We need a toughened-glass disc insulator for overhead lines, 160 kN class. Utilities buy them as links of a string that holds the conductor off the tower, and our customers want to swap single discs in strings they already have. Plan on 500,000 a year, at about €9 each to make. So it has to fit what is up there: 170 mm from coupling to coupling and 280 mm across, as IEC 60305 has it. It couples to its own kind and to tower fittings by IEC 60120 size 20. The ball is 39.4 to 41 mm across and 18.1 to 19.5 high on a 19.7 to 21 mm shank. The socket has a 23 to 25.1 mm slot, a room at least 42.5 wide and 29.3 high, an entry at least 20.5 high and a 27 mm seat radius.

It mustn't fail under 160 kN, and we'll pull every unit to 80 kN before it ships; it must still gauge right afterwards. If the glass gets smashed, crews must see it from the ground and the string must still hold 100 kN. I want at least 350 mm of creepage, no puncture below 130 kV, and no more than 7.5 kg, because people carry these up towers. It lives outdoors for thirty years, from -40 to +50 °C. The joint should turn and swing a little. A lineman has to slide a disc in and out sideways without tipping it, and undo the lock with a hook at 50 to 500 N. Nothing may come loose in his hand.

We're an ordinary line-hardware firm: machine shop, forge, foundry, heat treatment and galvanizing, sheet-metal and wire work, glass furnaces with presses, and the usual suppliers for plastics, rubber, bearings, fasteners and bought castings.

---

## What one disc in the string has to do

Three pulls matter: 80 kN on every unit, 160 kN at failure, and 100 kN with the glass smashed. Glass is weak in tension and strong when squeezed, so the pull must reach it as compression. The 170 mm spacing has to hold the glass head, an iron floor and the socket's room above it. Heights below run up from the disc's rim unless stated.

## Squeezing the glass between two wedges

A steel pin goes up into a hollow glass head, and an iron cap goes over it. Mortar fills both gaps. The pin's buried end is a cone, so the pull drives mortar outward against the bore. Tapers inside the cap push mortar inward against the head. The glass between them is squeezed from both sides, and its fragments should stay wedged if the skirt goes.

| Choice | Alternative | Why it loses | Taken |
|---|---|---|---|
| Grip in the bore | Plain bore, mortar adhesion only | 160,000 / (π × 45 × 55) = 21 MPa, several times what mortar bonds to smooth glass | Round thread moulded in the bore |
| Pin's buried end | Flat collar, also 35 mm | Pushes only downward, on a step of π(17.5² − 10.1²) = 642 mm² | Cone, 25 mm long, 2,260 mm² of flank |
| Creepage | One rib of the same depth | About 340 mm, under the 350 asked | Two ribs, 394 mm |
| Cap | Forged steel | The undercut socket room would need milling on 500,000 caps | Iron casting with a cored socket |
| Pin | Turned from bar | Starts from π/4 × 41² × 136 mm, 1.4 kg, and cuts over half away | Forged to size |
| Lock | Plain cross pin | Comes off in the lineman's hand | Humped pin with spread tips |

The €9 target decides the cap and pin rows: ball and socket are used as forged and as cast.

## The glass: thick at the crown, ribbed below

The head is 78 mm across and the bore 45. The crown between them is 13 mm thick, the thinnest glass between cap and pin, so 130 kV means 10 kV/mm there. The bore's thread has a 6 mm pitch, is 1.5 mm deep and runs 55 mm. It ends in the bore's rounded corner, where the bore has narrowed to 40.8 mm, so the core's nose passes the 42 mm crests as it unscrews.

The skirt is about 10 mm thick. Near-even glass cools evenly in the air quench. Two ribs, 140 and 202 mm across their tips, each add 53 to 56 mm of surface path.

## A pin sized by its shank

A 20.2 mm shank has 320 mm², so 160 kN gives 500 MPa. Quenched and tempered 42CrMo4 yields at 750 or more in this thickness. The ball is 40.1 mm across and 19.2 high, which leaves room for zinc inside the 41 and 19.5 limits.

The cone bears on the mortar at 160,000 / (2,260 × (sin 16.5° + 0.25 cos 16.5°)) = 135 MPa, taking friction as 0.25. Only confined mortar stands that; the bore hems it in all round.

## A cap that lets the next disc slide over it

The bell's wall is thinnest, about 5 mm, above its top taper: π(50.1² − 45²) = 1,520 mm², or 105 MPa at 160 kN. A hoop round the mouth, 108 mm across, takes the outward thrust of the tapers.

The socket has a 24.4 mm slot, a room 44 wide and 29.7 high, and an entry 21.5 high. Six millimetres of iron separate its floor from the bell. The slot widens upward so that the shank can swing.

Sliding in square is the awkward case. With its ball on the socket's floor, the upper disc's inner rib ends at 179, while the cap's crown reaches 182 at the front. A crown level at that height would hit it by 3 mm. The crown therefore falls to the back. When the ball is 46 mm out and free, the rib has come no nearer than 24 mm behind the cap's axis. The crown is down to 177.1 there, and 1.8 mm is left at the closest point.

## Locking the ball up in its seat

The shoulder of a loaded ball stands above the entry's roof, so the ball can leave only by sinking. A split pin of 7 mm high wire goes in through the back wall and stands 8.5 mm above the socket's floor. That leaves 13 mm of entry, and the smallest ball allowed is 18.1 mm high. The seated ball clears the wire by 2 mm. A hump on one leg holds the pin home, and its spread tips are wider than its hole.

## Pieces at 500,000 a year

| Piece | Material | Process | What that asks of the shape |
|---|---|---|---|
| Shell | Soda-lime glass, toughened | Pressed head down, air-quenched, screened by thermal shock | 3° draft on ribs, round tips and roots, no later cutting |
| Cap | Ductile iron GJS-500-7 | Sand-cast on its side with two cores, drilled, galvanized | Walls of 5 mm or more, room for zinc |
| Pin | 42CrMo4 | Drop-forged, trimmed, quenched and tempered, galvanized | Parting through the axis, drafted end |
| Cap and pin cement | Alumina mortar | Dosed, vibrated, cured in warm water | Gaps of 2 mm or more where it carries load, open upward while filled |
| Pin pad | Cork, 3 mm | Die-cut | Flat disc |
| Lip ring | EPDM, 2 mm | Die-cut | 4 mm web |
| Split pin | 304 wire, half hard | Bent; tips spread after fitting | One section, easy bends |

Pad and ring keep metal off glass. Nothing is bought complete; cork, rubber sheet and wire come in as stock.

## Built upside down

1. Stick the ring on the cap's lip and the pad on the pin.
2. Stand the cap mouth up, dose mortar and sink the glass head in, centred by a fixture.
3. Dose mortar into the head and sink the pin in, on the axis and at the set spacing.
4. Vibrate, wipe and cure.
5. Push the split pin in and spread its tips.
6. Pull to 80 kN and gauge ball and socket.

## Check against the brief

| Target | Verdict |
|---|---|
| 170 mm spacing, 280 mm across | Met: 170 and 279.7 |
| Size 20 ball and socket | Within limits as drawn, but 85 µm of zinc leaves the ball's height only 0.1 mm under its limit, too little for forging error; the ball must be drawn lower, and every unit is gauged |
| Creepage 350 mm | Met: 394 of bare glass |
| Puncture 130 kV | To be tested |
| 7.5 kg | About 6.7 estimated; to be weighed |
| 160 kN | To be tested |
| 80 kN, still gauging right | To be tested on every unit |
| 100 kN when smashed, visible from the ground | To be tested; 128 kN estimated |
| Slides in square | Clears its own kind by 1.8 mm as drawn; to be gauged on castings, and other makers' ribs and caps to be measured |
| Turns and swings | Turns freely; swing to be gauged |
| Lock 50 to 500 N | To be tested; about 100 N estimated |
| Lock stays captive | Met: tips 20.5 mm across, still 16 with the legs squeezed shut; hole 11 |
| -40 to +50 °C, thirty years | To be tested by thermal cycles and corrosion trials |
| 500,000 a year | Not shown: the processes suit it, and no piece is machined beyond one drilled hole, but press, curing and pull-test capacity must be worked out |
| €9 | Not costed; materials, energy and labour must be added up before release. Served by the as-cast socket, as-forged ball and uncut glass |

The trade-offs I accept, and the points still open:

- **Toughening carries the rating.** I estimate 180 MPa in the thread's top groove at 160 kN, against about 250 MPa of compression in the toughened skin. A shell that was only annealed must not ship.
- **The mortar is proved only by pulling.** It wedges, so a bond test says little.
- **The socket's seat is small.** About 330 mm² bears on the ball, so 160 kN gives some 480 MPa, above the iron's yield of about 320. It will bed in beside the slot, slightly even at 80 kN. This is open: the set must be worked out, and if it spoils the gauging, the cap needs a stronger iron.
- **The rib's 1.8 mm** must also cover zinc, casting error and what the ball loses in height, as the upper disc then sits that much lower. Those aren't summed yet; if they come to more, the crown must fall lower at the back.
- **The split pin works hard at its eye**, so soft wire would take a set. The stress there has yet to be compared with the half-hard wire's yield.

design.py (build123d, millimetres) builds the pieces and their assembly, and ends with product, the parts list, where each made piece names the folder of its shop programs. Its other words: bodies: what moves as one, the first standing still; joins: how the copies of a body hold; joints: a tree, each at 0 in the pose drawn; holds_by: the pair that keeps a setting, or hand, or load; stops: copies that meet at the end of a range; followers: pushed along until they touch; order: each copy with the way it comes from, and how far; show: about six seconds of the product at work; stands: false if it is held, hung or bolted down; mounted: what a wall, door or bench holds; set: formed after fitting; part_of: the larger machine; in_place: wound, tied or threaded where it sits; limbs: a latch, tab or flap that bends as part of its piece; carries: the load of its use; yearly: how many are made in a year; spec: the ratings, loads, sizes and flows of such a product; tools: tool points with their payload; unit: two parts of one bought reducer or screw.

FILE: design.py
"""Toughened glass cap-and-pin suspension insulator, 160 kN, 280 x 170 (IEC 60305 U160BL)."""
from math import acos, cos, degrees, radians, sin, tan

from build123d import *


SPACING = 170

# Shell: heights from the rim's plane
DISC_R, RIM_T, RIM_H = 140, 9.5, 37
SKIRT_TOP, SKIRT_T, SKIRT_KNEE_R = 63, 10.5, 79  # the top side
RIBS = [(101, 9, 41, 46),
        (70, 19.5, 51, 52.5)]
RIB_T, RIB_DRAFT, RIB_ROOT = 7, 3, 5
COLLAR_R, COLLAR_Z = 34, 43
HEAD_R, HEAD_TOP, HEAD_CORNER = 39, 136, 23
BORE_R, BORE_TOP, BORE_CORNER = 22.5, 123, 7
THREAD_Z, THREAD_PITCH, THREAD_DEPTH = 66, 6, 1.5  # round thread in the bore: it keys the pin cement, and its core unscrews
THREAD_TOP = BORE_TOP - 2  # it runs out through the bore's corner, so that the core's nose passes its crest
GROOVES, GROOVE_PITCH, GROOVE_DEPTH, GROOVE_Z = 5, 8, 1.5, 71  # rings round the head that key the cap cement

# Pin: heights from the ball's end, without its ring; ball to IEC 60120 size 20
SHANK_D, BALL_H, BALL_SEAT_R, BALL_END_R, BALL_EDGE_R, NECK_R = 20.2, 18.9, 27, 60, 5.7, 3.5
MARK_R, MARK_H, MARK_EDGE = 12, 0.3, 0.8  # the forged ring on the ball's end; with its zinc it lies inside the 19.5 gauge
PIN_Z = -14
CONE_D, CONE_H, CONE_LAND, END_DRAFT = 35, 25, 4, 5
PAD_D, PAD_T = 2 * (BORE_R - BORE_CORNER), 3  # cork that gives to the pin's drafted end and cushions it on the glass
PIN_L = BORE_TOP - PAD_T - PIN_Z
CEMENT_Z = 54

# Cap: heights from its mouth; the ball enters from -y
RING_ID, RING_OD, RING_T = 89, 97, 2  # cushions the lip on the glass and dams the mortar
CAP_Z = SKIRT_TOP + RING_T
CAP_H, BELL_R, BELL_TAPER, BELL_H, BELL_CORNER = 118, 51, 2, 87, 32
SILL_Y, SILL_SLOPE = 33.5, 38  # the flat on the bell's shoulder, under the entry
HOOP_R, HOOP_Z = 56, 8
LIP_R, LIP_EDGE, WEDGE_R, WEDGES, WEDGE_PITCH = 42.5, 2, 45, 3, 16  # tapers that bear on the cement
CEILING = HEAD_TOP + 3 - CAP_Z
HOUSING = [(56, 42, 35, 17), (CAP_H + 1, 38, 26, 10)]  # height, half width, front, corner radius
HOUSING_BOW, HOUSING_EDGE, HOUSING_BLEND, MOUTH_EDGE = 3, 8, 6, 2.5
HOUSING_BACK = 3  # thickens the back wall, which ties the lips and guides the split pin
CROWN_R, CROWN_Y = 250, -30  # the crown falls to the back, under the inner rib of a unit that slides in square

# Socket to IEC 60120 size 20
SLOT_W, ROOM_W, ROOM_H, ENTRY_H = 24.4, 44, 29.7, 21.5
FLARE_Z, FLARE_R, THROAT_EDGE = 25, 30, 2  # the neck slot opens upward, so that the ball tilts 4 to 5 degrees seated and 8 slack
FLOOR = PIN_Z + BALL_H + SPACING - ROOM_H - CAP_Z
HOLE_D, HOLE_Z, SINK_D, BACK_Y = 11, FLOOR + 5, 16, 44  # the split pin's countersunk hole
POCKET_W, POCKET_H, POCKET_Y = 25, 13, 29  # takes the split pin's hump or tips

# Humped split pin, 7 high as IEC 60372 asks for size 20
WIRE_T, WIRE_H, WIRE_EDGE = 2.5, 7, 1.2
LEG_X, EYE_R, BEND_R = 3.5, 7, 5.5
RAMP_ANGLE, HUMP_ANGLE, SPREAD_ANGLE = 5, 30, 45  # the ramp leads it in, the hump holds it locked, the spread tips keep it captive
PRELOAD = -1.5  # degrees: free, the eye stands this much more open, so the legs press on the hole
EYE_L, NECK_L, LEG_L, TIP_L = 3, 10.3, 50.3, 6
EYE_Y, STROKE = 49, 40

TILT, ENTRY_TURN, AXIS_Z = 34.4, -6, 130.1
POSE = Pos(0, 0, AXIS_Z) * Rot(0, 90 + TILT, 0) * Rot(0, 0, ENTRY_TURN)


def outline(corners):
    """A face through corners (x, y), rounded where they are (x, y, radius)."""
    with BuildSketch() as face:
        with BuildLine():
            Polyline([c[:2] for c in corners], close=True)
        make_face()
        for x, y, radius in (c for c in corners if len(c) == 3):
            fillet(face.vertices().sort_by_distance((x, y, 0))[0], radius)
    return face.sketch


def turned(corners):
    """The outline (r, z) revolved about z."""
    with BuildPart() as solid:
        with BuildSketch(Plane.XZ):
            add(outline(corners))
        revolve(axis=Axis.Z)
    return solid.part


def bore_thread(male, zero=0):
    """The thread of the bore, or of the cement cast in it, on a piece whose origin is at height zero."""
    return {"male": male, "d": 2 * BORE_R, "pitch": THREAD_PITCH, "depth": THREAD_DEPTH,
            "from": [0, 0, THREAD_Z - zero], "to": [0, 0, THREAD_TOP - zero]}


def rib(r, tip, outer_root, inner_root):
    half, slope = RIB_T / 2, tan(radians(RIB_DRAFT))
    return [(r - half - (inner_root - tip) * slope, inner_root, RIB_ROOT), (r - half, tip, half),
            (r + half, tip, half), (r + half + (outer_root - tip) * slope, outer_root, RIB_ROOT)]


# Profiles (r, z, corner radius), from the axis outward
CORRUGATION = [(HEAD_R - GROOVE_DEPTH * (i % 2), GROOVE_Z + i * GROOVE_PITCH / 2, 4) for i in range(2 * GROOVES + 1)]
HEAD = [(0, HEAD_TOP), (HEAD_R, HEAD_TOP, HEAD_CORNER), *CORRUGATION[::-1]]
TOP_SIDE = [(HEAD_R, SKIRT_TOP, 4), (SKIRT_KNEE_R, SKIRT_TOP, 125), (DISC_R - 1, RIM_H, 30), (DISC_R, 0, RIM_T / 2)]
BORE = [(0, BORE_TOP), (BORE_R, BORE_TOP, BORE_CORNER), (BORE_R, THREAD_Z)]  # the thread is plain, at its major diameter
UNDERSIDE = [(BORE_R + 1, COLLAR_Z, 4), (COLLAR_R, COLLAR_Z, 5), (COLLAR_R + 4, SKIRT_TOP - SKIRT_T, RIB_ROOT),
             *rib(*RIBS[1]), *rib(*RIBS[0]), (DISC_R - SKIRT_T, RIM_H - 6.5, 20), (DISC_R - RIM_T, 0, RIM_T / 2)]
BELL_ROOM = [(0, -RING_T), (WEDGE_R, -RING_T), (WEDGE_R, 0), (LIP_R, 0, LIP_EDGE),
             *[c for i in range(WEDGES) for c in ((LIP_R, 4 + i * WEDGE_PITCH, 3), (WEDGE_R, (i + 1) * WEDGE_PITCH, 3))],
             (WEDGE_R - 2, CEILING, HEAD_CORNER + 3), (0, CEILING)]


def make_shell():
    return turned(HEAD + TOP_SIDE + (BORE + UNDERSIDE)[::-1])


def bell():
    with BuildPart() as body:
        add(turned([(0, 0), (RING_OD / 2 + 1, 0, 2), (HOOP_R, HOOP_Z, 8), (BELL_R, 2 * HOOP_Z, 8),
                    (BELL_R - BELL_TAPER, BELL_H, BELL_CORNER), (0, BELL_H)]))
        sill = Plane((0, -SILL_Y, FLOOR), z_dir=(0, -1, tan(radians(SILL_SLOPE))))
        split(bisect_by=sill, keep=Keep.BOTTOM)
        fillet(body.faces().filter_by(sill).edges(), HOUSING_EDGE)
    return body.part


def cap_body():
    """The cap's outside: the bell with its hoop, and the socket's housing."""
    with BuildPart() as body:
        for z, half, front, corner in HOUSING:
            with BuildSketch(Plane.XY.offset(z)) as section:
                with BuildLine():
                    ThreePointArc((half, HOUSING_BACK), (0, half + HOUSING_BACK), (-half, HOUSING_BACK))
                    Line((-half, HOUSING_BACK), (-half, -front))
                    ThreePointArc((-half, -front), (0, -front - HOUSING_BOW), (half, -front))
                    Line((half, -front), (half, HOUSING_BACK))
                make_face()
                fillet(section.vertices().group_by(Axis.Y)[0], corner)
        loft(ruled=True)
        with Locations((0, CROWN_Y, CAP_H - CROWN_R)):
            Sphere(CROWN_R, rotation=(90, 0, 0), mode=Mode.INTERSECT)
        fillet(body.faces().sort_by(Axis.Z)[-1].edges(), HOUSING_EDGE)
        add(bell())
        fillet(body.edges(Select.NEW), HOUSING_BLEND)
    return body.part


def socket_section(height):
    """Half the section of the socket's room or entry, under a roof of the ball's radius."""
    with BuildSketch() as section:
        with Locations((0, height - BALL_SEAT_R)):
            Circle(BALL_SEAT_R)
        Rectangle(ROOM_W / 2, height, align=Align.MIN, mode=Mode.INTERSECT)
        fillet(section.vertices().group_by(Axis.X)[-1], BALL_EDGE_R)
    return section.sketch


def neck_section():
    """Half the section of the flared neck slot."""
    with BuildSketch() as section:
        with BuildLine():
            top = JernArc((SLOT_W / 2, FLARE_Z), (0, 1), FLARE_R, -40) @ 1
            Polyline(top, (0, top.Y), (0, ENTRY_H / 2), (SLOT_W / 2, ENTRY_H / 2), (SLOT_W / 2, FLARE_Z))
        make_face()
    return section.sketch


def neck_slot(upright, reach):
    with BuildPart() as slot:
        with BuildSketch(upright):
            add(neck_section())
        revolve(axis=Axis.Z, revolution_arc=180)
        with BuildSketch(upright):
            add(neck_section())
            mirror(about=Plane.YZ)
        extrude(amount=reach)
    return slot.part


def socket_room(reach=BELL_R):
    """The ball's room, its entry, the neck slot and the split pin's pocket."""
    upright = Plane.XZ.shift_origin((0, 0, FLOOR))
    with BuildPart() as room:
        with BuildSketch(upright):
            add(socket_section(ROOM_H))
        revolve(axis=Axis.Z)
        with BuildSketch(upright):
            add(socket_section(ENTRY_H))
            mirror(about=Plane.YZ)
        extrude(amount=reach)
        with BuildSketch(upright):
            RectangleRounded(POCKET_W, POCKET_H, 3, align=(Align.CENTER, Align.MIN))
        extrude(amount=-POCKET_Y)
        fillet(room.edges().group_by(Axis.Y)[-1], MOUTH_EDGE)
        add(neck_slot(upright, reach))
        fillet(room.edges(Select.NEW), THROAT_EDGE)
    return room.part


def cap_casting():
    with BuildPart() as casting:
        add(cap_body())
        add(turned(BELL_ROOM), mode=Mode.SUBTRACT)
        add(socket_room(), mode=Mode.SUBTRACT)
        fillet(casting.edges(Select.NEW), MOUTH_EDGE)
    return casting.part


def make_cap():
    with BuildPart() as cap:
        add(cap_casting())
        with Locations(Plane((0, BACK_Y, HOLE_Z), z_dir=(0, 1, 0))):
            CounterSinkHole(HOLE_D / 2, SINK_D / 2, BACK_Y - ROOM_W / 2, 90)
    return cap.part


def mark_section():
    # The ring's field is raised with it, so that it leaves the dies sideways
    with BuildSketch() as section:
        with Locations((0, BALL_END_R - MARK_H)):
            Circle(BALL_END_R)
        Rectangle(MARK_R, BALL_H, align=(Align.MIN, Align.CENTER), mode=Mode.INTERSECT)
        fillet(section.vertices().group_by(Axis.X)[-1], MARK_EDGE)
    return section.sketch


def make_pin():
    shank, cone, draft = SHANK_D / 2, CONE_D / 2, tan(radians(END_DRAFT))
    ridge = PIN_L + PAD_D / 2 * draft
    with BuildPart() as pin:
        with BuildSketch(Plane.YZ) as section:
            with Locations((0, BALL_END_R)):
                Circle(BALL_END_R)
            with Locations((0, BALL_H - BALL_SEAT_R)):
                Circle(BALL_SEAT_R, mode=Mode.INTERSECT)
            split(bisect_by=Plane.YZ)
            fillet(section.vertices().sort_by(Axis.X)[-1], BALL_EDGE_R)
            add(mark_section())
            add(outline([(0, BALL_H / 2), (shank, BALL_H / 2), (shank, PIN_L - CONE_LAND - CONE_H, 20),
                         (cone, PIN_L - CONE_LAND, 4), (cone, ridge + 1), (0, ridge + 1)]))
            fillet(section.vertices().sort_by_distance((shank, BALL_H, 0))[0], NECK_R)
        revolve(axis=Axis.Z)
        for side in (1, -1):  # the buried end is drafted from the dies' parting
            split(bisect_by=Plane((0, 0, ridge), z_dir=(side * draft, 0, 1)), keep=Keep.BOTTOM)
        fillet(pin.edges().filter_by(GeomType.ELLIPSE), 2)
    return pin.part


def make_pin_pad():
    with BuildPart() as pad:
        with BuildSketch():
            Circle(PAD_D / 2)
        extrude(amount=PAD_T)
    return pad.part


def make_lip_ring():
    with BuildPart() as ring:
        with BuildSketch():
            Circle(RING_OD / 2)
            Circle(RING_ID / 2, mode=Mode.SUBTRACT)
        extrude(amount=RING_T)
    return ring.part


def make_cap_cement():
    with BuildPart() as cement:
        add(turned(BELL_ROOM))
        with Locations((0, 0, -CAP_Z)):
            add(turned(HEAD + TOP_SIDE + [(0, 0)]), mode=Mode.SUBTRACT)
        with Locations((0, 0, -RING_T)):
            add(make_lip_ring(), mode=Mode.SUBTRACT)
    return cement.part


def make_pin_cement():
    with BuildPart() as cement:
        with Locations((0, 0, -CEMENT_Z)):
            add(turned(BORE + [UNDERSIDE[0], (0, COLLAR_Z)]))
        split(bisect_by=Plane.XY)
        with Locations((0, 0, PIN_Z - CEMENT_Z)):
            add(make_pin(), mode=Mode.SUBTRACT)
        with Locations((0, 0, PIN_Z + PIN_L - CEMENT_Z)):
            add(make_pin_pad(), mode=Mode.SUBTRACT)
    return cement.part


def split_pin_runs(spread):
    """The wire from tip to tip as (straight, bend to the left, radius), with its start and heading. The eye is at the origin."""
    waist = degrees(acos((LEG_X + BEND_R) / (EYE_R + BEND_R)))
    hump, ramp = radians(HUMP_ANGLE), radians(RAMP_ANGLE)
    ramp_l = 2 * BEND_R * (cos(ramp) - cos(hump)) / sin(ramp)
    hump_l = 2 * BEND_R * (sin(hump) + sin(ramp)) + ramp_l * cos(ramp)
    tip, a = TIP_L + BEND_R * radians(SPREAD_ANGLE - spread), radians(spread)
    start = Vector(LEG_X + BEND_R * (1 - cos(a)) + tip * sin(a),
                   -(EYE_R + BEND_R) * sin(radians(waist)) - LEG_L - BEND_R * sin(a) - tip * cos(a))
    runs = [(tip, -spread, BEND_R), (LEG_L, -waist, BEND_R),
            (0, waist, EYE_R), (EYE_L, 180, EYE_R), (EYE_L, waist, EYE_R), (0, -waist, BEND_R),
            (NECK_L, -HUMP_ANGLE, BEND_R), (0, HUMP_ANGLE + RAMP_ANGLE, BEND_R), (ramp_l, -RAMP_ANGLE, BEND_R),
            (LEG_L - NECK_L - hump_l, -spread, BEND_R), (tip, 0, 0)]
    return start, Vector(-sin(a), cos(a)), runs


def make_split_pin(spread=SPREAD_ANGLE):
    start, heading, runs = split_pin_runs(spread)
    with BuildPart() as split_pin:
        with BuildLine():
            at, way = start, heading
            for straight, angle, radius in runs:
                if straight:
                    at = Line(at, at + way * straight) @ 1
                if angle:
                    arc = JernArc(at, way, radius, angle)
                    at, way = arc @ 1, arc % 1
        with BuildSketch(Plane(start, x_dir=(0, 0, 1), z_dir=heading)):
            RectangleRounded(WIRE_H, WIRE_T, WIRE_EDGE)
        sweep()
    return split_pin.part


def point(x, y, z):
    return list((POSE * Pos(x, y, z)).position)


def way(x, y, z):
    return list(Vector(point(x, y, z)) - POSE.position)


if __name__ == "__main__":
    assembly = Compound(children=[
        POSE * make_shell(),  # Shell-1
        POSE * Pos(0, 0, CAP_Z) * make_cap(),  # Cap-1
        POSE * Pos(0, 0, SKIRT_TOP) * make_lip_ring(),  # Lip ring-1
        POSE * Pos(0, 0, CAP_Z) * make_cap_cement(),  # Cap cement-1
        POSE * Pos(0, 0, PIN_Z) * make_pin(),  # Pin-1
        POSE * Pos(0, 0, PIN_Z + PIN_L) * make_pin_pad(),  # Pin pad-1
        POSE * Pos(0, 0, CEMENT_Z) * make_pin_cement(),  # Pin cement-1
        POSE * Pos(0, EYE_Y, CAP_Z + HOLE_Z) * make_split_pin(),  # Split pin-1
    ])

UP, DOWN, BACK = way(0, 0, 1), way(0, 0, -1), way(0, 1, 0)  # as it hangs in a string
product = {
    "name": "Toughened glass suspension disc insulator, 160 kN",
    "yearly": 500000,
    "pieces": {
        "Shell": {"folder": "shell", "material": "soda-lime glass", "finish": "#4aa584 clear glass",  # the ratings hold only once it is toughened
                  "threads": [bore_thread(male=False)]},
        "Cap": {"folder": "cap", "material": "ductile iron", "finish": "zinc steel"},  # hot-dip galvanized EN-GJS-500-7
        "Pin": {"folder": "pin", "material": "alloy steel 42CrMo4", "finish": "zinc steel"},
        "Cap cement": {"folder": "cap_cement", "material": "cement", "finish": "#d8d2c6 cement"},  # alumina mortar
        "Pin cement": {"folder": "pin_cement", "material": "cement", "finish": "#d8d2c6 cement",  # alumina mortar
                       "threads": [bore_thread(male=True, zero=CEMENT_Z)]},
        "Pin pad": {"folder": "pin_pad", "material": "cork", "finish": "cork"},
        "Lip ring": {"folder": "lip_ring", "material": "rubber EPDM", "finish": "light grey rubber"},
        "Split pin": {"folder": "split_pin", "material": "stainless steel 304", "finish": "stainless steel", "set": True},  # drawn half hard
    },
    "bodies": {"unit": ["Cap-1"], "lock": ["Split pin-1"]},
    # The cement is no adhesive: it is wedged between the cone, the bore's thread, the head's rings and the cap's tapers
    "joins": [["Cap cement-1", "Cap-1", "glue"], ["Cap cement-1", "Shell-1", "glue"],
              ["Pin cement-1", "Shell-1", "glue"], ["Pin cement-1", "Pin-1", "glue"],
              ["Lip ring-1", "Cap-1", "glue"], ["Pin pad-1", "Pin-1", "glue"]],
    "joints": [{"name": "unlock", "type": "slide", "on": "unit", "moves": "lock", "at": point(0, POCKET_Y, CAP_Z + HOLE_Z),
                "axis": BACK, "range": [0, STROKE], "holds_by": ["humped leg", "Cap-1"]}],
    # At the stroke's end the tips touch the wall; pulled harder, the legs shut and stop dead about 4 further on
    "stops": [{"joint": "unlock", "at": at, "between": ["Split pin-1", "Cap-1"]} for at in (0, STROKE)],
    "limbs": [{"name": "humped leg", "of": "Split pin-1", "box": [[-2 * EYE_R, -2 * LEG_L, -WIRE_H], [0, EYE_L + EYE_R + WIRE_T, WIRE_H]],
               "at": point(0, EYE_Y + EYE_L + EYE_R, CAP_Z + HOLE_Z), "axis": UP, "range": [0, 3.3]}],
    "followers": [{"joint": "humped leg", "between": ["humped leg", "Cap-1"], "toward": -1}],
    "order": [{"put": ["Cap-1"]},
              {"put": ["Lip ring-1"], "from": DOWN, "travel": 20},
              {"put": ["Cap cement-1"], "in_place": "poured"},
              {"put": ["Shell-1"], "from": DOWN, "travel": 90},  # sunk into the wet mortar, centred by the curing fixture
              {"group": "padded pin", "steps": [{"put": ["Pin-1"]}, {"put": ["Pin pad-1"], "from": UP, "travel": 20}]},
              {"put": ["@padded pin"], "from": DOWN, "travel": 135},  # the fixture holds it on the axis, at the spacing
              {"put": ["Pin cement-1"], "in_place": "poured"},  # dosed first, and the pin sunk into it while wet
              {"put": ["Split pin-1"], "from": BACK, "travel": 70}],  # with straight tips, which are then spread
    "show": [{"move": {"unlock": STROKE}, "seconds": 3}, {"move": {"unlock": 0}, "seconds": 3}],
    "stands": False,
    "mounted": ["Cap-1"],  # hangs on the ball above, free to turn and tilt
    "part_of": "insulator string of an overhead line",
    "carries": [{"on": ["Pin-1"], "newtons": 160000, "way": DOWN}],  # the rated failing load; each unit is proved at half of it
    "spec": {"mates": [["Pin-1", "ball 20", point(0, 0, PIN_Z + BALL_H), UP], ["Cap-1", "socket 20", point(0, 0, CAP_Z + FLOOR + ROOM_H), UP]],
             "swap": {"pull": BACK, "grip": "Cap-1", "release": "unlock", "live": False, "tools": True},
             "volts": 12000, "hz": 50, "ka": 20, "bil_kv": 110, "grams": 6700},
}
